Subject: Handling robot for our hire fleet

Hello,

We rent automation to packing and machining plants. We need a six-axis industrial robot arm, supplied with a vacuum gripper and its valves, and would take 1,500 a year. Hirers treat these machines roughly and move them often.

The tool flange must carry 20 kg, gripper included, with the load's centre up to 100 mm out from the flange and 100 mm off its axis. Reach must be 1,813 mm from the base axis to the wrist centre, with stations over 300° around the base. A quarter turn at full reach and load should take no more than 1.2 s, and the flange should return to a taught point within 0.1 mm. The gripper must hold flat, airtight parts up to 3 kg.

With gripper, the arm may weigh 300 kg at most, and a crane must be able to sling it. It works in dust and splashing water, to IP54. Lines to the tool mustn't snag on a hirer's fixtures. If an axis overruns its travel at full speed, only cheap parts should need renewing. Our depots must be able to find every axis's zero again without measuring equipment.

It has to fit what we own. The plinths have M16 threads on a 290 mm square, with two 12 mm locating pins 210 mm apart, on a line 155 mm from the centre. Tools follow ISO 9409-1-50-4-M6. Our separate control cabinets drive 200 V servo motors, supply 3 kW averaged over a work cycle, and plug in through two size 16 B connectors. Air comes at 6 bar.

We aim to pay about €16,000 for each arm with gripper, without the cabinet. How you build it is up to you.

Regards,
Fleet purchasing

## Design

**What the load asks of each joint**

1. The reach fixes the geometry. The shoulder stands 150 mm out from the waist axis, the upper arm is 790 mm long, and the forearm runs 860 mm out along a line 150 mm above the elbow: 150 + 790 + √(150² + 860²) = 1,813 mm.

2. The load's centre lies 200 mm from the wrist centre along the tool axis and 100 mm aside. In the worst pose it asks 20 × 9.81 × 0.2 = 39 N m of J5 and, at the same time, 20 N m of J6. J5 also holds J6's load, because J6's drive crosses its axis, so the payload alone asks 59 N m of J5, and I estimate 66 with the hand's own weight and friction. Of J4 the payload asks 196 × √(0.2² + 0.1²) = 44 N m. With the arm's own weight, I estimate 1,030 N m at J2 and 375 N m at J3.

**Keeping weight off the end of the arm**

3. The three wrist motors sit at the elbow. At the wrist, their 3 × 2.2 kg would ask 6.6 × 9.81 × 0.87 = 56 N m of J3, which is rated at only 410.

4. The upper arm is one-sided: the main bearing of J2's reducer carries it, and that of J3's carries the forearm. A fork would need a second bearing and aligned bores at each joint. The arm is a hollow A356 casting with 8 mm walls; iron would weigh about 2.6 times as much. Base and turret are ductile iron, since no joint lifts them.

**Three large joints, two types of motor**

5. J1, J2 and J3 use bought cycloidal reducers, which have little play and include the bearings. J1 and J2 each have a 12 N m motor of the same type; J3 has a 4 N m one. Before losses they give:
   - J1: 12 × 147 = 1,764 N m, rated at 980
   - J2: 12 × 155 = 1,860 N m, rated at 1,560
   - J3: 4 × 140 = 560 N m, rated at 410

6. Tilt settles J1's reducer. Weight, a lift of J2 and a full-speed swing add up to an estimated 1,030 + 1,180 + 1,240 = 3,450 N m. The chosen unit allows 3,920, to be confirmed with its supplier. Nine M12 screws on a 142 mm circle hold it to the base; the worst sees 4 × 3,450 / (9 × 0.142) = 10.8 kN, against a preload of about 60 kN.

**A wrist with a hole through it**

7. Hoses outside the forearm would be simpler, but they snag. Instead, two 4 mm hoses and a 2.6 mm cable run through a guide tube of 18 mm bore. Around it turn J6's tube shaft, J5's tube shaft and J4's spindle. The lines cross J5 in a conduit and pass through the hollow flange.

8. The price decides the gearing. Three more precision reducers would cut play but cost more, so J4 has two spur stages (8 × 8 = 64:1). J5 and J6 have spur trains and hypoid sets, 70.4:1 and 33.8:1, and J6 adds a mitre pair. Each of the three has a 1.9 N m motor of the same type. Ratings are 66, 70 and 34 N m, against the 44, 59 and 20 that the payload asks.

9. The spur gears are 16MnCr5, case-hardened, with ground flanks to keep play small. Shims set the mesh of the angle gears.

10. The wrist arm joins the forearm by a tongue 67 × 32 mm in section. The payload acts 375 mm beyond its root: 196 × 375 / (67 × 32² / 6) = 6.4 MPa bending it the weak way. The root has a 5 mm radius, because a sharp corner would multiply that. With the wrist's own weight I estimate 20 MPa there, and 29 each way as J1 starts, against the 60 that A356 bears.

**Cables that twist, air that arrives quickly**

11. Power, signal and air rise through a 60 mm bore in J1. The 560 mm of cable between the base's entry frame and a clamp high on the turret takes up ±170°. Through J4, 432 mm of tool line twists; at J6, 900 mm runs through the flange and into a loose coil.

12. The valves sit in a box on the elbow. In the base they would have metres more hose to fill at each pick.

13. The gripper has four 50 mm cups. At an assumed 0.6 bar of vacuum they pull 4 × 1,963 mm² × 0.06 N/mm² = 471 N, 16 times the weight of a 3 kg part. Swung at full reach and speed, it pulls sideways with 3 × 3.4² × 1.81 = 63 N, and braking in 0.45 s adds 3 × 1.81 × 3.4 / 0.45 = 41 N across that: √(63² + 41²) = 75 N. At a friction of 0.5 they hold (471 − 29) / 2 = 221 N. Cups of 30 mm would pull 170 N and hold only (170 − 29) / 2 = 70 N, so the part could fly off.

**Built for hirers who crash it**

14. J1, J2 and J3 end on steel pins with urethane buffers. I estimate 1,100, 640 and 150 J in an overrun. The pin is meant to bend and be renewed, and so to spare the casting.

15. Plain steel pins find each zero. On J1, J4 and J5 two 3 mm pins meet tip to tip; on J2, J3 and J6 one pin passes through two holes in line.

**Making 1,500 a year**

- Base, turret, upper arm and elbow housing: sand cast. They are large or need several cores, and have draft and about 3 mm of stock on machined faces.
- Gear head, forearm, wrist castings, covers and valve box: gravity die-cast A356. The volume pays for the dies, which need drafted rooms that steel cores can leave; only the tilt housing takes a sand core.
- Shoulder cover: vacuum-formed ABS.
- Gears and shafts: turned; teeth hobbed or milled.
- Brackets, rings and gripper plates: laser-cut, so they need no tools of their own.
- Bought: motors with brakes and absolute encoders, reducers, hypoid sets, bearings, seals, valves and ejector.

**Assembly**

1. Press the cable tube and J1 stop into the base. Bolt the J1 reducer under the turret, and both to the base.
2. Bolt the J2 and J3 reducers to the upper arm, and the arm to the turret.
3. Fit the J1 and J2 motors and the elbow housing.
4. Build gear head, spindle, tube shafts and forearm on the bench. Bolt them on, then add the guide tube and the other four motors.
5. Fit the gear carrier and forearm cover. Slide the finished wrist into the drive splines.
6. Add valve box, gripper and harnesses. Shut the connector plate and covers, fill the grease and set the zeros.

In service, the connector plate comes out on cable loops, and the grease rooms have screw plugs.

**Check against the brief**

- 20 kg at the stated offset: not shown yet, even at rest. On estimated arm weights, J3 holds 375 of its 410 N m and J5 66 of its 70, so both have little to spare. Both must be worked out again from weighed parts; a joint that comes out over needs a stronger drive.
- Reach: met, 1,813 mm. Stations: met, 340°.
- Quarter turn: to be tested. With 0.45 s ramps it takes 90 / 195 + 0.45 = 0.91 s. The payload alone asks about 615 N m of J1 and the arm about as much again, against a 2,450 peak. When J3 lifts as J1 brakes, the controller stretches the ramps to protect J1's bearing.
- 0.1 mm return: to be tested, and only for points approached from the same side. J4 has an estimated 3.8 arcmin of play. At the flange that can be 100 × 0.0011 = 0.11 mm, and at full reach each arcmin in J1's reducer adds 1,913 × 0.000291 = 0.56 mm, so the controller always approaches from that side.
- 3 kg parts: to be tested, as vacuum and friction are assumed. The cups hold 221 N against the 75 that such a part asks as a full-speed swing is braked. They can't swing the flange's full 20 kg.
- 300 kg: met on an estimate of 255 kg.
- Slinging: met with four M10 eyes, of which two alone take 2 × 170 = 340 kg at 45°, but the shoulder cover must come off first.
- IP54: to be tested.
- Plinth: met, with 18 mm holes on a 290 mm square and two reamed 12 mm holes 210 mm apart, 155 mm from the centre. Flange: met, with four M6 on a 50 mm circle. 6 bar: met, as the valves take 7.
- Connectors and 200 V: not shown yet. There are two 16 B sockets, but the buyer must confirm their contacts, and that the cabinets can steer as described here. At full speed J1's motor generates 192 V; its maker must show that the other 8 V suffice.
- 3 kW average: to be tested. A lift at full reach briefly takes (1,030 + 970) × 3.05 rad/s = 6.1 kW as it comes up to speed.
- No snagging: missed in part. The tool's lines are enclosed through gear head and forearm, but the conduit across J5 and the coil and cup hoses beyond J6 are exposed, as are the cable loops at upper arm and elbow. A smooth fabric jacket must cover loops and conduit with room for them to move, and a clear guard the coil and cup hoses. Both must be tried over the full travel, and the jacket also for the motors' heat.
- Overrun: to be tested on J1 to J3; missed on J5. The wrist axes have only the controller's limits, and J5 needs a renewable stop that acts before the gripper's post strikes. Its place, and the energy that it must take in the 4° between the controller's limit and the post, have to be worked out. J4 and J6 travel 2 × 200 = 400° and 2 × 450 = 900°, more than a full turn, so an overrun there meets no metal: it twists off the tool's two hoses and cable, which are cheap, and drops the part.
- Zeros without measuring equipment: met, but J6's pin fits once in every turn, so the depot must also see that the coil isn't wound up.
- €16,000: not costed; suppliers' quotes must settle it before release. The geared wrist, repeated motor types and reusable dies serve it.

Other weak spots: the wrist conduit bends more tightly than is usual and is a wear part; its maker must confirm how long it lasts, or J5's travel must shrink. The coil at J6 has no margin, so it needs more hose and a life test. The power cable's loop at the shoulder just grazes the base when J2 is fully back and J1 is turned. It carries 200 V and could chafe bare, so the controller must end J2's backward travel short of that; how far short has to be tried with the jacket on. The gripper's post can meet the forearm once J5 bends past 132°, so the controller ends J5's travel at 128° each way. The gear head's closed upper bosses may hold shrinkage, so first castings get an X-ray and a leak test.

**Cables and J5's stop before any hire**

The model below doesn't yet have the jacket, the coil's guard and extra hose, J5's stop or J2's shorter travel. All five hold up its release.

design.py (build123d, millimetres) builds the pieces and their assembly, and ends with product, the parts list, where each made piece names the folder of its shop programs. Its other words: bodies: what moves as one, the first standing still; joins: how the copies of a body hold; joints: a tree, each at 0 in the pose drawn; couples: gears, screws, belts and cables; order: each copy with the way it comes from, and how far; show: about six seconds of the product at work; stands: false if it is held, hung or bolted down; mounted: what a wall, door or bench holds; yearly: how many are made in a year; spec: the ratings, loads, sizes and flows of such a product; drives: what moves each axis; tools: tool points with their payload; harnesses: wires and cables with their ends, holds and runs, cut to length; tolerances: datums, sizes and fits that matter, by piece. Part 1 of 5:

FILE: design.py
"""Six-axis handling robot, 20 kg at 1,813 mm, with a hollow wrist, a valve box and a vacuum gripper."""
import math
from bisect import bisect
from functools import cache
from itertools import accumulate
from typing import NamedTuple

from build123d import *


# ---------------------------------------------------------------- axes and pose
SHOULDER_OUT, SHOULDER_UP = 150, 525  # J1 to J2
UPPER_ARM, ELBOW_UP, FOREARM, HAND = 790, 150, 860, 100
LEAN, BEND = 10, 80

# Sizes stand as (u, v) on one of three planes and a level along its normal: z on TOP, x on FRONT, -y on SIDE.
TOP, FRONT, SIDE = Plane.XY, Plane.YZ, Plane.XZ

# ---------------------------------------------------------------- fits and standards
SLIP, TIGHT, PRESS = 0.05, 0.01, 0.04  # off a spigot, on a bearing's journal, on a pressed shaft
BOND = 0.02  # play of a bearing ring that no press tool reaches; it slides home, and is set with anaerobic retaining compound
DOWEL_PLAY = 0.02  # of a reamed hole that slides over one of several round dowels
LEAD = 0.5  # lead-in chamfers
STOCK = 3  # on the machined faces of castings
SHIM = 0.5  # nominal; chosen at assembly, to set the mesh of each angle gear
GASKET, GASKET_GAP = 1, 0.8
NIP = 0.2  # a clamped bearing ring stands this proud of its seat
PILOT_PLAY = 0.02  # off a motor's h7 pilot
# Off the finished spur teeth. A mesh has 0.06 (J4's last stage, bored in one set-up), 0.08 (idlers), 0.1 (wrist motors) or 0.15 (J1),
# and bears a centre error of 0.08, 0.11, 0.14 or 0.2. They leave 0.15 arcmin of play at J1, 3.8 at J4, 1.7 at J5 and 2.5 at J6
BACKLASH, IDLER_BACKLASH, PINION_BACKLASH, J1_BACKLASH = 0.03, 0.05, 0.07, 0.12
LAPPED = 0.01  # off the splines, and off the angle gears, whose mesh is set by shims
PLUG_THREAD = 14  # at the mouth of a grease passage
PITCH = {3: 0.5, 4: 0.7, 5: 0.8, 6: 1.0, 8: 1.25, 10: 1.5, 12: 1.75, 16: 2.0}
CLEAR = {3: 3.4, 4: 4.5, 5: 5.5, 6: 6.6, 8: 9, 10: 11, 12: 13.5, 16: 18}
COUNTERBORE = {4: 8, 5: 10, 6: 11, 8: 15, 10: 18, 12: 20, 16: 26}
CAP_HEAD = {3: (5.5, 2.5), 4: (7, 3), 5: (8.5, 4), 6: (10, 5), 8: (13, 6), 10: (16, 8), 12: (18, 10), 16: (24, 14)}  # ISO 4762: head, key
SUNK_HEAD = 2.24  # ISO 10642, in diameters


class Holes(NamedTuple):
    """Like holes that start at a level of a plane and run with (+1) or against (-1) its normal."""
    on: Plane
    level: float
    way: int
    points: list
    d: float
    depth: float
    kind: str = "plain"  # plain, tap, ream, jig (reamed to the cone of a twist drill), passage (drilled, its mouth tapped), sunk, bore (flat floor) or seat (flat floor, H7, lead-in)
    recess: tuple = ()  # diameter and height of a counterbore above the level
    pitch: float = 0
    run_out: float = 2  # pitches that the drill goes past the thread


class Facing(NamedTuple):
    """A machined flat: all that stands within `height` before the level goes, inside `corners` if they are given."""
    on: Plane
    level: float
    way: int
    corners: list = ()
    height: float = 8


class Turned(NamedTuple):
    """Steps from z = 0 up, outside and inside: (diameter, length), or (diameter, diameter, length) for a cone."""
    outer: list
    inner: list = ()


class Teeth(NamedTuple):
    module: float
    count: int
    start: float
    width: float
    shift: float = 0
    backlash: float = BACKLASH

    @property
    def radius(self):
        return self.module * self.count / 2

    @property
    def tip(self):
        return self.module * (self.count + 2 + 2 * self.shift)


class Hypoid(NamedTuple):
    """A high-ratio hypoid set: a threaded pinion that lies off centre across the face of its ring."""
    starts: int
    count: int
    lead: float
    hand: int  # of the pinion: 1 right, -1 left
    tip: float
    depth: float  # working depth
    thread: tuple  # from and to, along the pinion from the ring's axis
    face: tuple  # inner and outer diameter of the ring's teeth
    flanks: tuple = (30, 10)  # pressure angles, toward the shank and toward the nose
    clearance: float = 0.2

    @property
    def ratio(self):
        return self.count // self.starts


class Stop(NamedTuple):
    """A steel pin that is pressed `deep` into a casting and stands `out` of it."""
    d: float
    deep: float
    out: float
    sleeve: float = 0

    @property
    def blank(self):
        return Turned([(self.d + PRESS, self.deep + self.out)])


class Key(NamedTuple):
    """A parallel key to DIN 6885 on the +x side of a shaft."""
    shaft: float
    width: float
    height: float
    sunk: float
    length: float

    @property
    def floor(self):
        return self.shaft / 2 - self.sunk

    @property
    def roof(self):
        return self.floor + self.height + 0.2


class Circlip(NamedTuple):
    """A retaining ring to DIN 471 on a shaft, or to DIN 472 in a bore."""
    d: float
    thickness: float
    groove: float
    band: float
    lug: float

    @property
    def side(self):
        return 1 if self.groove < self.d else -1

    @property
    def width(self):
        return self.thickness + 0.1


def polar(radius, angle, about=(0, 0)):
    return about[0] + radius * math.cos(math.radians(angle)), about[1] + radius * math.sin(math.radians(angle))


def circle(diameter, count, start=0, about=(0, 0)):
    return [polar(diameter / 2, start + 360 * k / count, about) for k in range(count)]


def grid(us, vs):
    return [(u, v) for k, u in enumerate(us) for v in vs[::-1 if k % 2 else 1]]


def rect(u0, u1, v0, v1, r=0):
    return [(u0, v0, r), (u1, v0, r), (u1, v1, r), (u0, v1, r)]


def oblong(width, height, r=0, about=(0, 0)):
    return rect(about[0] - width / 2, about[0] + width / 2, about[1] - height / 2, about[1] + height / 2, r)


def square(size, r=0, about=(0, 0)):
    return oblong(size, size, r, about)


def mirrored(upper):
    """A whole outline from the corners of its upper half, given from left to right."""
    return [(u, -v, r) for u, v, r in upper] + upper[::-1]


def length_of(steps):
    return sum(step[-1] for step in steps)


def tapped(on, level, way, points, size, depth, pitch=0, recess=(), **more):
    return Holes(on, level, way, points, size, depth, "tap", recess, pitch or PITCH[size], **more)


def cleared(on, level, way, points, size, depth, recess=0):
    return Holes(on, level, way, points, CLEAR[size], depth, "plain", (COUNTERBORE[size], recess) if recess else ())


def seat(on, level, way, d, depth, at=(0, 0)):
    return Holes(on, level, way, [at], d, depth, "seat")


def bore(on, level, way, d, depth, at=(0, 0)):
    return Holes(on, level, way, [at], d, depth, "bore")


def port(on, level, way, points, depth, recess=6):
    """A spot-faced grease port for an M10 x 1 plug."""
    return tapped(on, level, way, points, 10, depth, 1, (18, recess))


def passage(on, level, at, depth):
    """A drilled grease way, shut by an M10 x 1 taper plug."""
    return Holes(on, level, -1, [at], 10, depth, "passage", pitch=1)


def sockets(on, level, way, points, stop):
    return Holes(on, level, way, points, stop.d, stop.deep, "seat")


def zero_mark(on, level, way, at):
    """Takes a mastering pin of J1, J4 or J5; the two pins of an axis stand square to each other, and meet tip to tip at its zero."""
    return Holes(on, level, way, [at], 3, 6, "jig")


def zero_bore(level, way, at, depth, d=6, kind="ream"):
    """One of two holes on J2, J3 or J6 that lie in line at its zero: one mastering pin passes through the outer into the inner."""
    return Holes(SIDE, level, way, [at], d, depth, kind)


def meshed(teeth, angle, toward, mate):
    """The angle at which a gear meshes with `teeth`, which stands at `angle` and sees it in the direction `toward`."""
    return toward + 180 + (180 + (toward - angle) * teeth.count % 360) / mate.count


# ---------------------------------------------------------------- bought drives
class Motor(NamedTuple):
    name: str
    flange: float
    pilot: float
    bolt_circle: float
    bolt: int
    plate: float
    stator: float  # lengths from the flange
    brake: float
    cap: float
    shaft: float
    key: Key
    draw_bolt: int
    socket: float
    o_ring: tuple
    grams: tuple  # stator, rotor, brake, encoder


class Reducer(NamedTuple):
    name: str
    flange: float
    body: float
    carrier: float
    levels: tuple  # from the carrier's face: case, flange, back of the flange, end
    case_bolts: tuple  # circle, count, size
    carrier_bolts: tuple  # points, size
    bores: list
    o_rings: tuple  # carrier, case
    grams: tuple  # case, carrier, input
    ways: tuple


WRIST_KEY, SHAFT_COLLAR = Key(14, 5, 5, 3, 18), 5
MAIN_MOTOR = Motor("AC servo motor 200 V 3 kW 12 N m at 18 A, 5000 rpm at most, oil seal, 90 V 20 N m brake, absolute encoder", 130, 110, 145, 8, 14, 165, 210, 247, 55, Key(24, 8, 7, 4, 40), 8, 28, (114, 2), (7600, 3700, 2200, 500))
ELBOW_MOTOR = Motor("AC servo motor 200 V 1 kW 4 N m at 5.5 A, 5000 rpm at most, oil seal, 90 V 8 N m brake, absolute encoder", 90, 80, 100, 6, 10, 135, 170, 205, 37, WRIST_KEY, 5, 22, (82, 1.5), (2800, 1200, 1000, 300))
WRIST_MOTOR = Motor("AC servo motor 200 V 0.6 kW 1.9 N m at 4.2 A, 6000 rpm at most, oil seal, 90 V 2.2 N m brake, absolute encoder", 60, 50, 70, 5, 8, 103, 133, 162, 30, WRIST_KEY, 5, 22, (52, 1.5), (1150, 500, 400, 150))
J1_REDUCER = Reducer("hollow cycloidal reducer RV-120C 36.75:1, 3920 N m of tilt, with centre gear", 250, 200, 172, (6, 23, 47, 73), (233, 14, 10), (circle(142, 9), 12), [(71, 50), (80.2, 23)], ((100, 2.5), (204, 2.5)), (8500, 11000, 3200), (90, 7))
J2_REDUCER = Reducer("cycloidal reducer RV-160N 156:1 with input gear", 238, 202, 180, (6, 40, 68, 104), (222, 16, 10), ([p for a in (-20, 0, 20) for p in circle(150, 4, a)], 12), [(42, 35), (27, 69)], ((100, 2.5), (203, 2)), (9000, 13100, 700), (70, 16))
J3_REDUCER = Reducer("cycloidal reducer RV-42N 141:1 with input gear", 159, 136, 118, (4, 21, 41, 65), (149, 16, 6), (circle(88, 9), 10), [(19, 65)], ((102, 2), (137, 1.5)), (2600, 3700, 250), (34, 8))
J1_RATIO, J2_RATIO, J3_RATIO = 36.75, 155, 140
J2_INPUT = Turned([(40, 58), (26, 73)], [(24, 51), (9, 80)])
J3_INPUT = Turned([(28, 42), (18, 81)], [(14, 33), (5.5, 90)])
J5_HYPOID = Hypoid(3, 60, 8.1, -1, 17.8, 1.6, (-46, -32.5), (76, 100))
J6_HYPOID = Hypoid(3, 45, 10.9, 1, 13.8, 1.8, (-31.5, -16), (53, 68))
# bore, outside, width, grams, kind
BEARINGS = {"6000": (10, 26, 8, 19, "deep groove ball"), "6001": (12, 28, 8, 22, "deep groove ball"),
            "6706": (30, 37, 4, 8, "deep groove ball"), "6806": (30, 42, 7, 25, "deep groove ball"), "6808": (40, 52, 7, 33, "deep groove ball"),
            "6816": (80, 100, 10, 150, "deep groove ball"), "3804": (20, 32, 10, 24, "double-row angular contact ball"),
            "32904": (20, 37, 12, 56, "tapered roller"), "30202DF": (15, 35, 23.5, 110, "matched face-to-face pair of tapered roller"),
            "RB5013": (50, 80, 13, 270, "crossed roller"), "RB6013": (60, 90, 13, 300, "crossed roller"), "RB8016": (80, 120, 16, 700, "crossed roller")}
SEALS = {"J1": (68, 85, 8), "J4": (90, 110, 10), "J5": (68, 80, 5), "J6": (63, 75, 6), "Neck": (32, 42, 4), "Tube": (20, 26, 4),
         "J5 tube": (40, 52, 5), "J6 tube": (30, 37, 4), "Shaft": (17, 25, 4)}
CIRCLIPS = PIN_CLIP, GEAR_CLIP, IDLER_CLIP = Circlip(10, 1, 9.6, 1.8, 3.3), Circlip(20, 1.2, 19, 2.6, 4), Circlip(26, 1.2, 27.2, 2.8, 3.8)
SHIMS = {15: 21, 20: 28, 50: 62, 60: 75}  # DIN 988: bore, outside
WASHERS = {6: (6.4, 18, 1.6), 8: (8.4, 30, 3), 12: (13, 29, 4)}  # the last bridges the hexagon bore of the J6 ring gear

# ---------------------------------------------------------------- stops and cable clamps
J1_STOP_RADIUS, J2_STOP_RADIUS, J3_STOP_RADIUS = 200, 150, 108
J3_DOG_RADIUS, J3_REAR_RADIUS = 114, 98
# An overrun at full speed and load (1100, 640 and 150 J) bends the sleeved pin by 25 degrees at most; it is then renewed. The dogs are thicker and stay straight
J1_STOP_PIN, J2_STOP_PIN, J2_STOP_DOG = Stop(35, 45, 64, 45), Stop(30, 45, 38, 40), Stop(40, 50, 20)
J3_STOP_PIN, J3_STOP_DOG = Stop(20, 40, 22, 32), Stop(30, 30, 14)
J3_REAR_PIN, REAR_CAP_END = Stop(22, 40, 38, 32), 1.5  # under the valve box; it has stopped the dog before that reaches the box's plate
SLEEVE_GRIP = 1  # a buffer is stretched by this over its pin
CLAMP_HEIGHT, CLAMP_LENGTH, CLAMP_GRIP = 34, 24, 27
POWER_SIDE, SIGNAL_SIDE = 18, -14  # the two bundles, from a clamp's screw
ARM_BUNDLES, WAIST_BUNDLES = (28, 18), (15.5, 18)
RELIEF_SIZE, TOOL_BUNDLE = (48, 24, 10), 8  # a strain relief grips the tool's lines behind J4, and another beyond J6
RELIEF_SCREWS = cleared(TOP, RELIEF_SIZE[2], -1, grid([-18, 18], [0]), 4, RELIEF_SIZE[2])
BRACKET_SHEET, BRACKET_WIDTH, BRACKET_FOOT, BRACKET_HEIGHT, BRACKET_CLAMP = 6, 44, 42, 230, 212  # its height leaves 400 mm of the cables free to twist along J1
BRACKET_SCREWS = cleared(TOP, BRACKET_SHEET, -1, grid([30], [-12, 12]), 6, BRACKET_SHEET)
BRACKET_TAP = tapped(FRONT, 0, 1, [(0, BRACKET_CLAMP)], 6, BRACKET_SHEET + 2)

# ---------------------------------------------------------------- base
FOOT, FOOT_HEIGHT, FOOT_HOLES = 340, 24, 290
BASE_BACK, BASE_CEILING, J1_FACE = -255, 175, 205
FLOOR_BOLTS = cleared(TOP, FOOT_HEIGHT - 2, -1, grid([-FOOT_HOLES / 2, FOOT_HOLES / 2], [-FOOT_HOLES / 2, FOOT_HOLES / 2]), 16, FOOT_HEIGHT - 2, 3)
J1_CARRIER_BOLTS = cleared(TOP, BASE_CEILING, 1, *J1_REDUCER.carrier_bolts, J1_FACE - BASE_CEILING, 4)
FOOT_FIXTURE, BOSS_FIXTURE = Holes(TOP, FOOT_HEIGHT, -1, grid([-75, 75], [-157, 157]), 8, 28), Holes(TOP, J1_FACE + 7, -1, circle(142, 3, 20), 8, 40)  # for machining
J1_BUFFER = sockets(TOP, J1_FACE + 4, -1, [(-J1_STOP_RADIUS, 0)], J1_STOP_PIN)
BASE_MARK = zero_mark(TOP, 195, -1, (-146, 0))
PARTITION, ROOM_FLOOR = (-100, -90), 11  # they seal the terminal room from the cable well, which drains under the foot
ENTRY_AT, ENTRY_SIZE, ENTRY_WINDOW, ENTRY_BUNDLES = (0, 66), (116, 50, 18), (78, 36), grid([20, -20], [0])
ENTRY_SCREWS = cleared(TOP, 0, 1, grid([-50, 50], [-15, 15]), 5, ENTRY_SIZE[2])
PANEL, PANEL_SHEET = rect(-120, 120, 22, 180, 6), 6
PANEL_OPENING = rect(-102, 102, 38, 164, 8)
PANEL_SCREWS = grid([-111, 111], [34, 101, 168])
PANEL_GASKET = (PANEL, [PANEL_OPENING], PANEL_SCREWS, CLEAR[6])
POWER_SOCKET, SIGNAL_SOCKET, AIR_INLET, EARTH_STUD, BATTERY_BOX, ENCODER_BOARD = (82, 101), (14, 101), (-24, 146), (48, 54), (-68, 128), (-64, 66)  # 68 apart, for hoods 57 over their levers
EARTH_COLLAR = 3
SOCKET_CUTOUT, SOCKET_SCREWS = (35, 86), grid([-16, 16], [-51.5, 51.5])  # size 16 B bulkhead housings
SOCKET_PINS = grid([-10.5, -3.5, 3.5, 10.5], [7.5 * k - 33.75 for k in range(10)])
BATTERY_SIZE, BATTERY_SCREWS, CELLS = 62, grid([0], [-35, 35]), grid([-14, 14], [-14, 14])
PANEL_WINDOWS = [oblong(SOCKET_CUTOUT[0] + 1, SOCKET_CUTOUT[1] + 1, 2, at) for at in (POWER_SOCKET, SIGNAL_SOCKET)] + [square(BATTERY_SIZE + 1, 6, BATTERY_BOX)]
BATTERY_HOLES = cleared(TOP, 7, -1, BATTERY_SCREWS, 3, 7)
BOARD_SIZE, BOARD_HOLES, BOARD_THICKNESS, STANDOFF = (68, 48), grid([-29, 29], [-19, 19]), 1.6, 12
BOARD_SCREWS = Holes(TOP, BOARD_THICKNESS, -1, BOARD_HOLES, 3.2, BOARD_THICKNESS)
CABLE_TUBE = Turned([(70 + 2 * PRESS, 16), (80, 4), (68, 128)], [(60, 148)])
# J1's grease goes in on the deck, down through the reducer into a gallery round the cable tube, and out at the base's side
GALLERY, GALLERY_FLOOR, J1_OUTLET_ANGLE = 96, J1_FACE - 7, 100
GALLERY_DRAIN = Holes(TOP, GALLERY_FLOOR, -1, [polar(44, J1_OUTLET_ANGLE)], 7, 13)
J1_OUTLET = passage(FRONT.rotated((0, 0, J1_OUTLET_ANGLE)), 140.5, (0, 184), 99)
WAIST_BUSH = Turned([(67, 1.5), (60.3, 8)], [(56, 9.5)])


def under(place, holes):
    """Where the holes of a placed piece fall on TOP."""
    return [tuple((place * Pos(*p)).position)[:2] for p in holes.points]


BASE_CUTS = [
    Facing(TOP, 0, 1), J1_CARRIER_BOLTS, Facing(TOP, 4, 1, rect(122, 186, -11, 11, 10)),
    Facing(TOP, J1_FACE + 4, -1), seat(TOP, J1_FACE + 4, -1, J1_REDUCER.carrier, 4), bore(TOP, J1_FACE, -1, GALLERY, J1_FACE - GALLERY_FLOOR), seat(TOP, GALLERY_FLOOR, -1, 70, 27), GALLERY_DRAIN,
    FLOOR_BOLTS, Holes(TOP, 0, 1, grid([-105, 105], [-155]), 12, FOOT_HEIGHT + 1, "ream"), J1_BUFFER,
    Facing(FRONT, BASE_BACK, 1, height=10), tapped(FRONT, BASE_BACK, 1, PANEL_SCREWS, 6, 11), tapped(FRONT, PARTITION[0], 1, under(Pos(*ENTRY_AT), ENTRY_SCREWS), 5, 12)]

# ---------------------------------------------------------------- turret
J2_AT = (SHOULDER_OUT, SHOULDER_UP)
TURRET_FACE, DECK, DECK_PAD, MOTOR_PAD = J1_FACE + J1_REDUCER.levels[2], 330, 328, 336
ARM_FACE = 125  # the upper arm's inner face, from the robot's middle plane
J2_FACE, J2_MOTOR_FACE = ARM_FACE - J2_REDUCER.levels[2], 25
CENTRE_GEAR, J1_PINION_TEETH = Teeth(2, 96, 26, 15), Teeth(2, 24, 31, 20, 0, J1_BACKLASH)
CENTRE_GEAR_BLANK = Turned([(80, 26), (CENTRE_GEAR.tip, 15), (86, 4), (80 + TIGHT, 10)], [(71, 55)])
J1_PINION = Turned([(40, 31), (J1_PINION_TEETH.tip, 20)], [(24, 51)])
J1_MOTOR_ANGLE = 82
J1_MOTOR_AT = polar(CENTRE_GEAR.radius + J1_PINION_TEETH.radius, J1_MOTOR_ANGLE)
J1_BOLT_ANGLE = J1_MOTOR_ANGLE + 180 / J1_REDUCER.case_bolts[1]
DECK_EDGE = 241  # the gate is milled off here
DECK_OUTLINE = [(-76, -90, 14), (280, -90, 14), (274, DECK_EDGE + STOCK, 46), (-70, DECK_EDGE + STOCK, 46)]
SHOULDER_OUTLINE = [(12, DECK - 4, 0), (276, DECK - 4, 0), (270, 647, 118), (38, 647, 118)]
J2_CARRIER_BOLTS = cleared(SIDE, J2_MOTOR_FACE + 13, 1, [(SHOULDER_OUT + u, SHOULDER_UP + v) for u, v in J2_REDUCER.carrier_bolts[0]], 12, 19, 13)
J2_BUFFERS = sockets(SIDE, 83, -1, [polar(J2_STOP_RADIUS, a, J2_AT) for a in (231.5, -61.5)], J2_STOP_PIN)
J1_LUG = mirrored([(110, 30, 4), (176, 12, 20), (J1_STOP_RADIUS + 22, 12, 6)])  # meets the J1 stop
TURRET_MARK = zero_mark(FRONT, -130, 1, (0, 262))
J2_ZERO, J3_ZERO = 137, 87  # the mastering bores lie this far under J2 and behind J3
# J2's grease goes in on the upper arm's hub, through the reducer into the room round the input gear, and out at the back of the shoulder
J2_OUTLET = passage(Plane((SHOULDER_OUT, 0, SHOULDER_UP), FRONT.x_dir, FRONT.z_dir.rotate(Axis.Y, -146.5)), 124, (-44, 0), 84)
# The four eyes stand round the centre of mass
EYE_SEATS = [tapped(TOP, 641, -1, [(197, -64)], 10, 19, recess=(30, 8)), tapped(TOP, DECK_PAD, -1, [(-18, -104), (-100, 56), (234, 140)], 10, 19, recess=(28, 3))]
J1_PORT = port(TOP, DECK_PAD, -1, [(-22, -62), (-80, 38)], 31, 3)  # inlet, and air bleed for the first fill
TURRET_EARTH = tapped(TOP, DECK_PAD, -1, [(-52, 28)], 6, 8)
TURRET_BRACKET = Location((-40, -8, DECK_PAD), (0, 0, 180))
DECK_DRAINS = Holes(TOP, DECK, -1, [(245, 45), (245, 180), (-42, 208)], 8, 12)
DECK_CLAMP = tapped(TOP, DECK_PAD, -1, [(-84, -78)], 6, 12)
COVER_END, COVER_WALL, COVER_EDGE = 238, 2.6, 42
COVER_ROWS = [(18, -72, 274, 648, 70, 118), (COVER_END - COVER_EDGE, -63, 266, 612, 60, 90)]  # y, back, front, top, radii
COVER_SCREWS = cleared(SIDE, -COVER_END, 1, grid([-5, 85, 205], [385]), 6, COVER_WALL)
COVER_PLUG = (148, 125)
STAY_SHEET, STAY_SPAN, STAY_FOOT, STAY_HEIGHT = 6, (-18, 218), 36, 72
STAY_SCREWS = cleared(TOP, DECK_PAD + STAY_SHEET, -1, grid([-5, 85, 205], [211]), 6, STAY_SHEET)
TURRET_CUTS = [
    Facing(TOP, TURRET_FACE, 1), seat(TOP, TURRET_FACE, 1, J1_REDUCER.body, 48), seat(TOP, 300, 1, 100 + BOND, 12), bore(TOP, 312, 1, 94, 2), seat(TOP, 314, 1, 85, 8), bore(TOP, 322, 1, 71, 10),
    tapped(TOP, TURRET_FACE, 1, circle(*J1_REDUCER.case_bolts[:2], J1_BOLT_ANGLE), 10, 18.5),
    Facing(TOP, MOTOR_PAD, -1, square(156, 10, J1_MOTOR_AT), 5), seat(TOP, MOTOR_PAD, -1, MAIN_MOTOR.pilot, 6, J1_MOTOR_AT), bore(TOP, MOTOR_PAD - 6, -1, 58, 52, J1_MOTOR_AT), bore(TOP, 278, -1, 34, 11, J1_MOTOR_AT),
    tapped(TOP, MOTOR_PAD, -1, circle(MAIN_MOTOR.bolt_circle, 4, 45, J1_MOTOR_AT), 8, 19),
    Facing(TOP, DECK_PAD, -1, rect(-90, -36, -38, 38, 10), 3), tapped(TOP, DECK_PAD, -1, under(TURRET_BRACKET, BRACKET_SCREWS), 6, 10),
    Facing(TOP, DECK_PAD, -1, rect(-135, -46, -104, -58, 10), 3), DECK_CLAMP,
    Facing(TOP, DECK_PAD, -1, rect(-26, 226, 194, 255, 10), 3), tapped(TOP, DECK_PAD, -1, STAY_SCREWS.points, 6, 12), *EYE_SEATS, J1_PORT, TURRET_EARTH,
    bore(SIDE, 88, -1, J2_REDUCER.body + 4, 84 - J2_FACE, J2_AT), seat(SIDE, J2_FACE + 4, -1, J2_REDUCER.carrier, 4, J2_AT), Holes(SIDE, 88, -1, J2_BUFFERS.points, J2_STOP_PIN.sleeve + 2, 5, "bore"), J2_BUFFERS,
    zero_bore(86, -1, (SHOULDER_OUT, SHOULDER_UP - J2_ZERO), 10),
    Facing(SIDE, -DECK_EDGE, 1), bore(SIDE, J2_MOTOR_FACE - 5, 1, 186, 5, J2_AT), seat(SIDE, J2_MOTOR_FACE, 1, MAIN_MOTOR.pilot, 6, J2_AT), J2_CARRIER_BOLTS,
    tapped(SIDE, J2_MOTOR_FACE, 1, circle(MAIN_MOTOR.bolt_circle, 4, 45, J2_AT), 8, 19)]

# ---------------------------------------------------------------- upper arm: origin on J2, z toward J3
J3_AT, ARM_PARTING, ARM_WALL = (0, UPPER_ARM), -147, 8
ALONG_ARM = Plane((0, 0, 0), (0, 0, 1), (0, 1, 0))
# z, back, front, outer face, inner face, fullness inside and outside
ARM_ROWS = [(*row, ARM_PARTING) for row in [
    (-128, -128, 128, -192, -129, (5, 5)), (30, -126, 122, -193, -129, (5, 5)), (105, -114, 84, -200, -129, (5, 6)), (160, -112, 60, -221, -127, (5, 7)),
    (265, -120, 30, -214, -126, (5, 7)), (350, -127, 17, -206, -126, (5, 7)), (440, -131, 13, -198, -126, (5, 7)), (545, -129, 23, -187, -126, (5, 7)),
    (630, -120, 43, -189, -127, (5, 6)), (710, -104, 68, -194, -129, (5, 5)), (770, -88, 82, -191, -129, (5, 3.6)), (875, -85, 85, -180, -129, (5, 3))]]
ARM_ENDS = dict(start=(128, "z"), end=(85, "z"))
ARM_WINDOWS = [(-42, 250), (-58, 420), (-46, 590)]  # core holes on the inner face
HUB_DISH = (56, 44, 170)  # mouth, floor, level of the floor
J2_DOG = sockets(SIDE, ARM_FACE, 1, [polar(J2_STOP_RADIUS, 115)], J2_STOP_DOG)
J3_DOG = sockets(SIDE, ARM_FACE, 1, [polar(J3_DOG_RADIUS, -93, J3_AT)], J3_STOP_DOG)
DOG_PILOTS = [Holes(SIDE, ARM_FACE - STOCK, 1, dog.points, 25, dog.depth + STOCK + 1, "jig") for dog in (J2_DOG, J3_DOG)]  # for machining
ZERO_LUGS, ZERO_LUG_TOP = [rect(-11, 11, -J2_ZERO - 10, -108, 9), rect(-J3_ZERO - 8, -66, UPPER_ARM - 24, UPPER_ARM + 10, 4)], 164
ARM_ZEROS = [zero_bore(ARM_FACE, 1, at, ZERO_LUG_TOP - ARM_FACE + 1) for at in ((0, -J2_ZERO), (-J3_ZERO, UPPER_ARM))]
DRESS_PAD, DRESS_PAD_TOP = rect(-104, -78, 564, 652, 12), 194  # takes a user's hose bracket; two screws keep its threads clean
DRESS_SCREWS = tapped(SIDE, DRESS_PAD_TOP - 2, -1, grid([-91], [578, 604]), 6, 18, recess=(12, 3))
ARM_PORTS = [port(SIDE, HUB_DISH[2] - 1, -1, [J3_AT], 18, 2), port(SIDE, 190, -1, [(0, 40), (0, -60)], 21)]
ARM_PADS = [(-116, -176, 150), (-134, -168, 455), (-128, -160, 600)]  # x, y, z of the clamps' screws
ARM_CLAMPS = [tapped(FRONT, x, 1, [(y, z)], 6, 11) for x, y, z in ARM_PADS]
ARM_CUTS = [
    Facing(SIDE, ARM_FACE, 1), seat(SIDE, ARM_FACE, 1, J2_REDUCER.body, 38), seat(SIDE, ARM_FACE, 1, J3_REDUCER.body, 26, J3_AT),
    tapped(SIDE, ARM_FACE, 1, circle(*J2_REDUCER.case_bolts[:2]), 10, 25), tapped(SIDE, ARM_FACE, 1, circle(*J3_REDUCER.case_bolts[:2], 0, J3_AT), 6, 17), J2_DOG, J3_DOG,
    *ARM_ZEROS, *ARM_PORTS, DRESS_SCREWS, *(Facing(FRONT, x, 1, rect(-225, -115, z - 20, z + 20, 10)) for x, y, z in ARM_PADS), *ARM_CLAMPS]

# ---------------------------------------------------------------- wrist gearing: origin on J4 above J3, x along the forearm
MOTOR_FACE, HEAD_JOINT, HEAD_CREASE, HEAD_FLOOR, HEAD_NOSE = 132.5, 145, 200, 246, 278
J6_WHEEL_X, J5_WHEEL_X, J5_TUBE_X, LAY_X, BRIDGE_X, J4_WHEEL_X, SPINDLE_X, SPINDLE_END = 148, 163, 172, 186, 200, 218, 250, 298
J5_TRAIN_X, CARRIER_X, J6_TRAIN_X, SHAFT_END = 366, 379, 396, 678
J4_PINION_TEETH, LAY_WHEEL_TEETH = Teeth(1, 13, 47, 12, 0.4, PINION_BACKLASH), Teeth(1, 104, 0, 10, -0.4)
LAY_SHAFT_TEETH, J4_WHEEL_TEETH = Teeth(1.25, 14, 30, 20, 0.4), Teeth(1.25, 112, 0, 16, -0.4)
J5_PINION_TEETH, J5_WHEEL_TEETH = Teeth(1.25, 25, 34, 12, 0, PINION_BACKLASH), Teeth(1.25, 99, 10, 10)
J6_PINION_TEETH, J6_WHEEL_TEETH = Teeth(1.25, 26, 9, 12, 0, PINION_BACKLASH), Teeth(1.25, 66, 0, 10)
J5_TUBE_TEETH, J6_TUBE_TEETH = Teeth(1, 45, J5_TRAIN_X - J5_TUBE_X, 10), Teeth(1, 45, J6_TRAIN_X - J6_WHEEL_X, 10)
IDLER_TEETH, SHAFT_GEAR_TEETH = Teeth(1, 52, 0, 10, 0, IDLER_BACKLASH), Teeth(1, 40, 0, 12)
SPLINE = Teeth(0.8, 17, 0, 26, 0, LAPPED)  # each drive shaft floats in its gear, in the grease
LAY_ANGLE, J4_MOTOR_ANGLE, J5_MOTOR_ANGLE, J6_MOTOR_ANGLE, TRAIN_ANGLES = -76, 5, -7, -76, (168, 192)
LAY_AT = polar(J4_WHEEL_TEETH.radius + LAY_SHAFT_TEETH.radius, LAY_ANGLE)
J4_MOTOR_AT = polar(LAY_WHEEL_TEETH.radius + J4_PINION_TEETH.radius, J4_MOTOR_ANGLE, LAY_AT)
J5_MOTOR_AT = polar(J5_WHEEL_TEETH.radius + J5_PINION_TEETH.radius, J5_MOTOR_ANGLE)
J6_MOTOR_AT = polar(J6_WHEEL_TEETH.radius + J6_PINION_TEETH.radius, J6_MOTOR_ANGLE)
WRIST_MOTORS_AT = [J4_MOTOR_AT, J5_MOTOR_AT, J6_MOTOR_AT]
IDLERS_AT = [polar(J5_TUBE_TEETH.radius + IDLER_TEETH.radius, a) for a in TRAIN_ANGLES]
SHAFTS_AT = [polar(IDLER_TEETH.radius + SHAFT_GEAR_TEETH.radius, a, at) for a, at in zip(TRAIN_ANGLES, IDLERS_AT)]
IDLER_TURNS = [meshed(J5_TUBE_TEETH, 0, a, IDLER_TEETH) for a in TRAIN_ANGLES]
SHAFT_TURNS = [meshed(IDLER_TEETH, turned, a, SHAFT_GEAR_TEETH) for turned, a in zip(IDLER_TURNS, TRAIN_ANGLES)]
LAY_KEY, J5_TUBE_KEY, J6_TUBE_KEY, SHAFT_KEY = Key(11, 4, 4, 2.5, 10), Key(38, 5, 3, 1.9, 12), Key(30, 5, 3, 1.9, 12), Key(10, 3, 3, 1.8, 12)
J4_PINION = Turned([(23, 30), (11, 17), (J4_PINION_TEETH.tip, 12)], [(14, 26), (5.5, 33)])
J5_PINION = Turned([(24, 34), (J5_PINION_TEETH.tip, 12)], [(14, 27), (5.5, 19)])
J6_PINION = Turned([(23, 9), (J6_PINION_TEETH.tip, 12), (23, 8)], [(14, 26), (5.5, 3)])
LAY_WHEEL = Turned([(LAY_WHEEL_TEETH.tip, 10), (20, 7)], [(11, 17)])
LAY_SHAFT = Turned([(11.02, 17), (12 + TIGHT, 9), (15, 4), (LAY_SHAFT_TEETH.tip, 20), (15, 11), (12 - BOND, 8)])
J4_WHEEL = Turned([(J4_WHEEL_TEETH.tip, 16), (90, 12), (80 - SLIP, 3.8)], [(52 - TIGHT, 7), (49, 24.8)])
J5_WHEEL = Turned([(50, 10), (J5_WHEEL_TEETH.tip, 10), (48, 7)], [(42 - TIGHT, 7), (38, 20)])
J6_WHEEL = Turned([(J6_WHEEL_TEETH.tip, 10), (37, 5)], [(30 - TIGHT, 15)])
SPINDLE = Turned([(80 + TIGHT, 12), (90, 17.5), (104, 15), (80 - SLIP, 3.5)], [(52, 5), (49, 36), (52 - TIGHT, 7)])
J5_TUBE = Turned([(38.03, 18), (39.6, 26), (40 + TIGHT, 42), (39.6, 31), (40 + TIGHT, 9), (42, 68), (J5_TUBE_TEETH.tip, 10)], [(31, 196), (37 - TIGHT, 4), (37 + BOND, 4)])
J6_TUBE = Turned([(30 + TIGHT, 24), (29.6, 194), (30 + TIGHT, 10), (33, 20), (J6_TUBE_TEETH.tip, 10)], [(22, 254), (26, 4)])
# Each ring of the idlers' and shaft gears' bearings lies between a shoulder and a circlip or the keeper; a groove is its circlip and the level where it starts
CARRIER_THICKNESS = 14
IDLER, IDLER_GROOVE = Turned([(IDLER_TEETH.tip, 10), (34, 3.5)], [(23, 2), (26 - TIGHT, 11.5)]), (IDLER_CLIP, 10)
IDLER_PIN = Turned([(10 + PRESS, CARRIER_THICKNESS + 2.2), (14, 5), (10 + TIGHT, 10.5)])
PIN_GROOVES = [(PIN_CLIP, IDLER_PIN.outer[0][1] - CARRIER_THICKNESS - PIN_CLIP.width), (PIN_CLIP, length_of(IDLER_PIN.outer[:2]) + BEARINGS["6000"][2])]
SHAFT_GEAR, SHAFT_GEAR_GROOVE = Turned([(SHAFT_GEAR_TEETH.tip, SHAFT_GEAR_TEETH.width), (23, 4), (20 + TIGHT, 13.5)], [(12, 29.5)]), (GEAR_CLIP, SPLINE.width)
SHAFT_SOCKET = (10, 19)  # pressed on its pinion's tail: the fit alone holds 40 N m, and J5's peak asks 11
J5_SHAFT, J6_SHAFT = (Turned([(SPLINE.tip, SPLINE.width), (11.4, 12), (17, length - SPLINE.width - 12)], [(0, length - SHAFT_SOCKET[1]), SHAFT_SOCKET]) for length in (313, 297))
KEY_AT = 8  # the middle of a key, from its shaft's end
PINION_KEYWAY, SOCKET_KEYWAY = 23, 16.5
GUIDE_TUBE = (20, 1, 412)  # outside, wall, length; hardened, and ground to h7 and Ra 0.4 for its bush and two seals
GUIDE_NOSE, GUIDE_TAIL = (0.7, 2.6), (0.3, 0.3)  # depth and length of its chamfers; the nose goes in from the motors' side, and meets both seals from behind their lips
GLAND_THREAD, WRIST_CONDUIT = (25, 1.5), 14  # the widest conduit that bears the whole range of J5 between these glands
TUBE_GLAND = Turned([(GLAND_THREAD[0], 9), (31, 25)], [(20.2, 11.5), (18, 3), (19.6, 19.5)])
NECK_GLAND = Turned([(GLAND_THREAD[0], 6), (31, 9)], [(18, 7), (19.6, 8)])
GUIDE_BUSH, EDGE_BUSH = Turned([(23 + PRESS, 8)], [(20.06, 8)]), Turned([(19.8, 1.5), (18.3, 6)], [(16, 7.5)])
SPINDLE_BOLTS, SPINDLE_DOWEL = circle(66, 8, 22.5), [(33, 0)]
J4_WHEEL_HOLES = [cleared(TOP, 0, 1, SPINDLE_BOLTS, 6, 32)]
SPINDLE_HOLES = [cleared(TOP, 48, -1, SPINDLE_BOLTS, 6, 48), Holes(TOP, 48, -1, SPINDLE_DOWEL, 6, 9, "ream")]
J4_RING = (140, 112, 8)  # outside, bore, sheet
J4_RING_SCREWS = cleared(TOP, 0, 1, circle(130, 16, LAY_ANGLE + 180 / 16), 4, J4_RING[2])
BRIDGE, BRIDGE_THICKNESS = [(-10, -48, 9), (23, -48, 9), (23, 48, 9), (-10, 48, 9), (-20, 14, 20), (-20, -14, 20)], 12
BRIDGE_PLACE = Pos(*LAY_AT) * Rot(0, 0, LAY_ANGLE)
BRIDGE_SCREWS, BRIDGE_DOWELS = cleared(TOP, 6.5, 1, grid([1], [-38, 38]), 6, 5.5, 6.5), Holes(TOP, 12, -1, grid([14], [-38, 38]), 6, 12, "ream")
LAY_TURN = meshed(J4_WHEEL_TEETH, 0, LAY_ANGLE, LAY_SHAFT_TEETH)
LAY_WHEEL_HOLES = Holes(TOP, 0, 1, under(Rot(0, 0, LAY_ANGLE - LAY_TURN), BRIDGE_SCREWS), 14, LAY_WHEEL_TEETH.width)  # the bridge's screws go in through these
BRIDGE_CUTS = [seat(TOP, 12, -1, 28 + BOND, 8), bore(TOP, 4, -1, 24, 5), BRIDGE_SCREWS, BRIDGE_DOWELS]

# ---------------------------------------------------------------- gear head and elbow housing, on the same origin
ELBOW_AT, HEAD_WALL = (0, -ELBOW_UP), 7
J3_FACE, ADAPTER_FACE, J3_MOTOR_FACE, ELBOW_PAD = ARM_FACE - J3_REDUCER.levels[2], 32, 20, -62
# x, half width, top, bottom, radius of the lower corners
HEAD_ROWS = [(HEAD_JOINT - STOCK, 110, 109, -242, 28), (HEAD_CREASE, 107, 106, -202, 52), (222, 96, 95, -177, 58), (245, 83, 82, -141, 61), (264, 72, 71, -101, 61), (HEAD_NOSE + STOCK, 62, 61, -61, 58)]
HEAD_SCREWS = [polar(98, a) for a in (27, 66, 114, 153)] + [(-99, -30), (99, -135)]
BELLY_SCREWS = cleared(FRONT, HEAD_JOINT + 13, -1, [(-82, -145), (-62, -212), (62, -212)], 8, 13, 85)
HEAD_DOWELS = [(0, 98), (99, -160)]  # a round pin places the gear head, and a diamond pin clocks it
DOWEL, SHORT_DOWEL = (6, 16), (5, 12)
DIAMOND_GRIP = 0.02  # of a diamond pin's p6 shank in its reamed hole
PIN_ROOM = 0.2  # a pair of locating pins is pressed to the floor of its holes, and the mate's blind holes end this far over it
DIAMOND_PLAY, DIAMOND_LAND, DIAMOND_RELIEF = 0.03, 1, 1  # a diamond head takes up an error in the holes' distance of 0.09 (6 mm pin) or 0.075 (5 mm pin)
HEAD_PORTS = [port(SIDE, -107, 1, [(172, -24), (172, -120)], 12), port(SIDE, 107, -1, [(160, -112)], 12)]
HEAD_VENT = tapped(SIDE, 101, -1, [(169, 33)], 6, 18, recess=(12, 6))
NOSE_CLAMP, SIDE_CLAMP = tapped(FRONT, 260, -1, [(0, -118)], 6, 11), tapped(SIDE, -114, 1, [(168, -69)], 6, 11)
HEAD_CUTS = [
    Facing(FRONT, HEAD_JOINT, 1), Facing(FRONT, BRIDGE_X + BRIDGE_THICKNESS, 1, [(*p, 10) for p in under(BRIDGE_PLACE, cleared(TOP, 0, 1, grid([-14, 30], [-57, 57]), 6, 0))], 4),
    bore(FRONT, HEAD_FLOOR - 4, 1, 142, 4 + NIP), bore(FRONT, HEAD_FLOOR - 4, 1, 36, 4 + NIP, LAY_AT), seat(FRONT, HEAD_FLOOR + NIP, 1, 120 - TIGHT, 16 - NIP),
    seat(FRONT, HEAD_FLOOR + NIP, 1, 28 - TIGHT, 9 - NIP, LAY_AT), bore(FRONT, HEAD_FLOOR + 9, 1, 24, 1.5, LAY_AT),
    tapped(FRONT, HEAD_FLOOR + NIP, 1, J4_RING_SCREWS.points, 4, 13.5), tapped(FRONT, BRIDGE_X + BRIDGE_THICKNESS, 1, under(BRIDGE_PLACE, BRIDGE_SCREWS), 6, 15),
    BRIDGE_PINS := Holes(FRONT, BRIDGE_X + BRIDGE_THICKNESS, 1, under(BRIDGE_PLACE, BRIDGE_DOWELS), 6, 9, "ream"),
    tapped(FRONT, HEAD_JOINT, 1, HEAD_SCREWS, 8, 21), HEAD_PINS := Holes(FRONT, HEAD_JOINT, 1, HEAD_DOWELS, 6, 8, "ream"),
    Facing(FRONT, HEAD_NOSE, -1), seat(FRONT, HEAD_NOSE, -1, 110, 10), bore(FRONT, HEAD_NOSE - 10, -1, 105, 7), Facing(FRONT, NOSE_CLAMP.level, -1, rect(-22, 22, -166, -80, 10), 18), NOSE_CLAMP, BELLY_SCREWS,
    Facing(SIDE, SIDE_CLAMP.level, 1), SIDE_CLAMP, *HEAD_PORTS, HEAD_VENT]
HEAD_MARK = zero_mark(FRONT, HEAD_NOSE, -1, (0, 59))
NECK_SIDE = [(-84, -232.5, 83), (MOTOR_FACE + 3, -239, 0), (MOTOR_FACE + 3, -62, 0), (-84, -67.5, 83)]
NECK_PLAN = [(-90, -89), (MOTOR_FACE + 3, -95), (MOTOR_FACE + 3, -24), (-90, -30)]
J3_CARRIER_BOLTS = cleared(SIDE, J3_FACE - 20, 1, [(u, v - ELBOW_UP) for u, v in J3_REDUCER.carrier_bolts[0]], 10, 20)
NECK_FACE = J3_FACE + 3
J3_BUFFER = sockets(SIDE, 100, -1, [polar(J3_STOP_RADIUS, 10, ELBOW_AT)], J3_STOP_PIN)
J3_REAR_BUFFER = sockets(SIDE, 83, -1, [polar(J3_REAR_RADIUS, 135.5, ELBOW_AT)], J3_REAR_PIN)
PAD_SIDE = [(-90, -101, 19), (MOTOR_FACE, -107, 0), (MOTOR_FACE, ELBOW_PAD + 6, 0), (-90, ELBOW_PAD + 1.5, 19)]  # the equipment pad runs back into the lug of the rear stop
PAD_PLAN = [(-100, -84.5), (MOTOR_FACE + 1, -89), (MOTOR_FACE + 1, -33), (-100, -38)]
ELBOW_ZERO = zero_bore(NECK_FACE, -1, (-J3_ZERO, -ELBOW_UP), 10)
LEVEL_SCREW = tapped(SIDE, 93, -1, [(120, -100)], 6, 16, recess=(12, 3))  # shows the gear head's grease level
ELBOW_HEAD_SCREWS = cleared(FRONT, MOTOR_FACE, 1, HEAD_SCREWS, 8, HEAD_JOINT - MOTOR_FACE, 3)
J3_VENT = port(FRONT, -80, 1, [(-52, 10 - ELBOW_UP)], 30, 5)  # passes over the rearmost screw of the motor adapter
PAD_HOLES = grid([0, 52], [-72, -48])
ADAPTER_RING = (108.5, 2)
ADAPTER = Turned([(142, 12), (112 - SLIP, 3), (108.8, 3), (112 - SLIP, 3)], [(ELBOW_MOTOR.pilot, 21)])
ADAPTER_HOLES = [cleared(TOP, 7, 1, circle(126, 6), 6, 5, 7), tapped(TOP, 0, 1, circle(ELBOW_MOTOR.bolt_circle, 4, 45), 6, 12)]
ELBOW_CUTS = [
    Facing(FRONT, HEAD_JOINT, -1), Holes(FRONT, HEAD_JOINT, -1, [(0, 0)], 23, 15, "ream"), seat(FRONT, HEAD_JOINT, -1, *SEALS["Tube"][1:]), Holes(FRONT, HEAD_JOINT, -1, HEAD_DOWELS, 6, DOWEL[1] - HEAD_PINS.depth + PIN_ROOM, "ream"), tapped(FRONT, HEAD_JOINT, -1, BELLY_SCREWS.points, 8, 17),
    Facing(FRONT, MOTOR_FACE, 1, rect(-18, 185, -112, 44, 31.5), 4), Holes(FRONT, MOTOR_FACE, 1, WRIST_MOTORS_AT, WRIST_MOTOR.pilot, 13, "seat"),
    tapped(FRONT, MOTOR_FACE, 1, [p for at in WRIST_MOTORS_AT for p in circle(WRIST_MOTOR.bolt_circle, 4, 45, at)], 5, 9.2, run_out=1.5), ELBOW_HEAD_SCREWS, J3_VENT,
    tapped(FRONT, MOTOR_FACE, 1, under(Rot(0, 0, 90), RELIEF_SCREWS), 4, 7.5),
    bore(SIDE, J3_REAR_BUFFER.level + 8, -1, 42, 8, *J3_REAR_BUFFER.points), J3_REAR_BUFFER, bore(SIDE, NECK_FACE + 4, -1, 28, 4, *ELBOW_ZERO.points), ELBOW_ZERO, LEVEL_SCREW,
    bore(SIDE, 98, -1, 174, 98 - NECK_FACE, ELBOW_AT), seat(SIDE, NECK_FACE, -1, J3_REDUCER.carrier, 3, ELBOW_AT), bore(SIDE, J3_BUFFER.level + 4, -1, 42, 4, *J3_BUFFER.points), J3_BUFFER,
    bore(SIDE, ADAPTER_FACE - 8, 1, 174, 8, ELBOW_AT), seat(SIDE, ADAPTER_FACE, 1, 112, 32, ELBOW_AT), J3_CARRIER_BOLTS, tapped(SIDE, ADAPTER_FACE, 1, circle(126, 6, 0, ELBOW_AT), 6, 13),
    Facing(TOP, ELBOW_PAD, -1, rect(-100, 104, -110, -12, 10), 7), tapped(TOP, ELBOW_PAD, -1, PAD_HOLES, 8, 17)]

# ---------------------------------------------------------------- forearm, on the same origin
FOREARM_START, TROUGH_END, FOREARM_END, FOREARM_SIDE = 295, 545, 685, 52
# x, half height, reach to the far side, radius of the far corners
FOREARM_ROWS = [(FOREARM_START - STOCK, 61, 57, 50), (420, 58, 44, 48), (TROUGH_END, 55, 34, 46), (FOREARM_END, 52, 28, 44)]
# level, back, half height at the back and at the front
SIDE_COVER_ROWS = [(FOREARM_SIDE - 2, FOREARM_START, 61, 52), (80, FOREARM_START + 1, 60, 51), (122, 358, 39, 36)]
SIDE_COVER_WALL = 4
INNER_KNEE = 0.075  # this share further up the facets than the outer; the inside then leans over 3 degrees, where the die's halves shut at the open end

SIDE_COVER_SCREWS = cleared(SIDE, FOREARM_SIDE + 6, -1, [(x, s * z) for s in (1, -1) for x, z in ((308, 52), (425, 50), (545, 47.5), (660, 45))[::s]], 5, 6, 1.5)
# The wrist's tongue, 67 x 32 with blind threads and a rounded root, lies on the web of the forearm's H-shaped end
# The rated 84 N m bends it with 7.4 MPa, and 20 at the root; there a start of J1 gives 29 each way, and A356 bears 60
TONGUE_START, TONGUE_HALF, TONGUE_FACE, TONGUE_TOP, TONGUE_ROOT, WEB_BACK = 594, 34, 35, 67, 5, 20
TONGUE_RAMP = (700, 765)  # from and to; here it runs out into the wrist arm's inner face
TONGUE_SLOT = Facing(SIDE, TONGUE_FACE, -1, rect(TONGUE_START - 4, FOREARM_END + 22, -TONGUE_HALF - 1.5, TONGUE_HALF + 1.5, 10), FOREARM_SIDE - TONGUE_FACE + 1)
RIB_RELIEF = Facing(SIDE, FOREARM_SIDE - 0.5, -1, rect(FOREARM_END - 3.5, FOREARM_END + 22, -66, 66, 10), 3)  # clears the wrist arm's cast face, so that the tongue alone bears
TONGUE_BOLTS = cleared(SIDE, WEB_BACK + 1, 1, grid([605, 662], [-22, 22]), 8, TONGUE_FACE - WEB_BACK, 3)
TONGUE_PINS = Holes(SIDE, WEB_BACK - 1, 1, grid([605, 648], [0]), 8, TONGUE_FACE - WEB_BACK + 2, "ream")
PULL_DOWEL, TONGUE_PIN_DEPTH = (8, 28), 14
BULKHEAD = (419, 431)  # a wall across forearm and cover closes the gear room
BULKHEAD_PINS = Holes(SIDE, FOREARM_SIDE, -1, grid([sum(BULKHEAD) / 2], [-34, 34]), 5, 7, "ream")
BULKHEAD_SEATS = Holes(FRONT, BULKHEAD[1] + 2, -1, SHAFTS_AT, SEALS["Shaft"][1], 7, "jig")
SIDE_COVER_BORES = [Holes(FRONT, BULKHEAD_SEATS.level, -1, SHAFTS_AT, 19, 16), BULKHEAD_SEATS]
SIDE_COVER_PINS = BULKHEAD_PINS._replace(way=1, depth=SHORT_DOWEL[1] - BULKHEAD_PINS.depth + PIN_ROOM)
SIDE_COVER_CUTS = [Facing(SIDE, FOREARM_SIDE, 1), SIDE_COVER_PINS, SIDE_COVER_SCREWS]
FOREARM_PORTS = [port(SIDE, -54, 1, [(336, 0)], 13, 4), port(SIDE, -47, 1, [(404, 0)], 13, 4)]  # inlet and vent
FOREARM_MARK = zero_mark(TOP, 59, -1, (FOREARM_START + 6, 0))
CARRIER_FOOT, KEEPER_SHEET = 64, 2
CARRIER = mirrored([(-113.5, 32, 8), (-100, 41, 10), (-CARRIER_FOOT, 38, 3), (-CARRIER_FOOT, 53, 1), (-FOREARM_SIDE, 53, 1), (-FOREARM_SIDE, 22, 3), (-36, 22, 8)])
CARRIER_SIDE = Plane((0, 0, 0), (0, 0, 1), (-1, 0, 0))
CARRIER_SCREWS = cleared(CARRIER_SIDE, CARRIER_FOOT, -1, grid([CARRIER_THICKNESS / 2], [-46.5, 46.5]), 6, CARRIER_FOOT - FOREARM_SIDE)
CARRIER_DOWELS = Holes(CARRIER_SIDE, FOREARM_SIDE, 1, grid([CARRIER_THICKNESS / 2], [-35, 35]), 5, SIDE_COVER_PINS.depth, "ream")
KEEPER_LEVEL = CARRIER_THICKNESS - KEEPER_SHEET  # the keeper lies in a step of the carrier, on the outer rings of both shaft gears' bearings
BEARING_KEEPER = mirrored([(-113.5, 32, 8), (-100, 40.5, 10), (-72, 38, 4)])
KEEPER_BORES, KEEPER_SCREWS = Holes(TOP, KEEPER_SHEET, -1, SHAFTS_AT, 29, KEEPER_SHEET), cleared(TOP, KEEPER_SHEET, -1, grid([-107.5, -78], [3]), 4, KEEPER_SHEET)
CARRIER_CUTS = [Facing(TOP, KEEPER_LEVEL, -1, rect(-124, -71, -52, 52, 6), KEEPER_SHEET), Holes(TOP, KEEPER_LEVEL, -1, SHAFTS_AT, 32 - TIGHT, BEARINGS["3804"][2], "seat"), Holes(TOP, 2, -1, SHAFTS_AT, KEEPER_BORES.d, 3, "bore"),
                tapped(TOP, KEEPER_LEVEL, -1, KEEPER_SCREWS.points, 4, KEEPER_LEVEL + 1), Holes(TOP, CARRIER_THICKNESS, -1, IDLERS_AT, 10, CARRIER_THICKNESS, "ream"), CARRIER_SCREWS, CARRIER_DOWELS]
CARRIER_TAPS = tapped(SIDE, FOREARM_SIDE, -1, [(CARRIER_X + u, v) for u, v in CARRIER_SCREWS.points], 6, 15)
CARRIER_PINS = Holes(SIDE, FOREARM_SIDE, -1, [(CARRIER_X + u, v) for u, v in CARRIER_DOWELS.points], 5, BULKHEAD_PINS.depth, "ream")
GLAND_SEAT = tapped(FRONT, TROUGH_END - 2, -1, [(0, 0)], GLAND_THREAD[0], 16, GLAND_THREAD[1], (36, 4))
FOREARM_CUTS = [
    Facing(SIDE, FOREARM_SIDE, -1), TONGUE_SLOT, RIB_RELIEF, tapped(SIDE, FOREARM_SIDE, -1, SIDE_COVER_SCREWS.points, 5, 12), CARRIER_TAPS, CARRIER_PINS, BULKHEAD_PINS,
    Facing(FRONT, FOREARM_START, 1), seat(FRONT, FOREARM_START, 1, 80, 3), bore(FRONT, SPINDLE_END, 1, 49, 22), tapped(FRONT, SPINDLE_END, 1, SPINDLE_BOLTS, 6, 12),
    Holes(FRONT, SPINDLE_END, 1, SPINDLE_DOWEL, 6, 9, "ream"), Holes(FRONT, BULKHEAD[0] - 3, 1, [(0, 0)], GUIDE_TUBE[0] + SLIP, 18, "ream"),
    GLAND_SEAT, TONGUE_BOLTS, TONGUE_PINS, *FOREARM_PORTS]

# ---------------------------------------------------------------- wrist: origin where J4, J5 and J6 meet
WRIST_BACK, WRIST_HUB, WRIST_JOINT = FOREARM_END - FOREARM, 67, 114
J5_BEARING, CROWN_LEVEL, J6_BEARING, TRUNNION_FACE, TILT_RADIUS, CAP_LEVEL, TILT_END = 58, 71, 67, 42, 50, 80, 82
PINION_LEVEL, PINION_OFFSET = -SHAFTS_AT[0][0], SHAFTS_AT[0][1]
WRIST_COVER_SCREWS = cleared(SIDE, WRIST_JOINT + 3.5, -1, [(-165, 42), (-112, 41), (-60, 43), *(polar(61, a) for a in (95, 32, -32, -95)), (-60, -43), (-112, -41), (-165, -42)], 4, 3.5, 8)
WRIST_PORT = port(SIDE, WRIST_JOINT + 6, -1, [(-40, 0)], 8, 4)
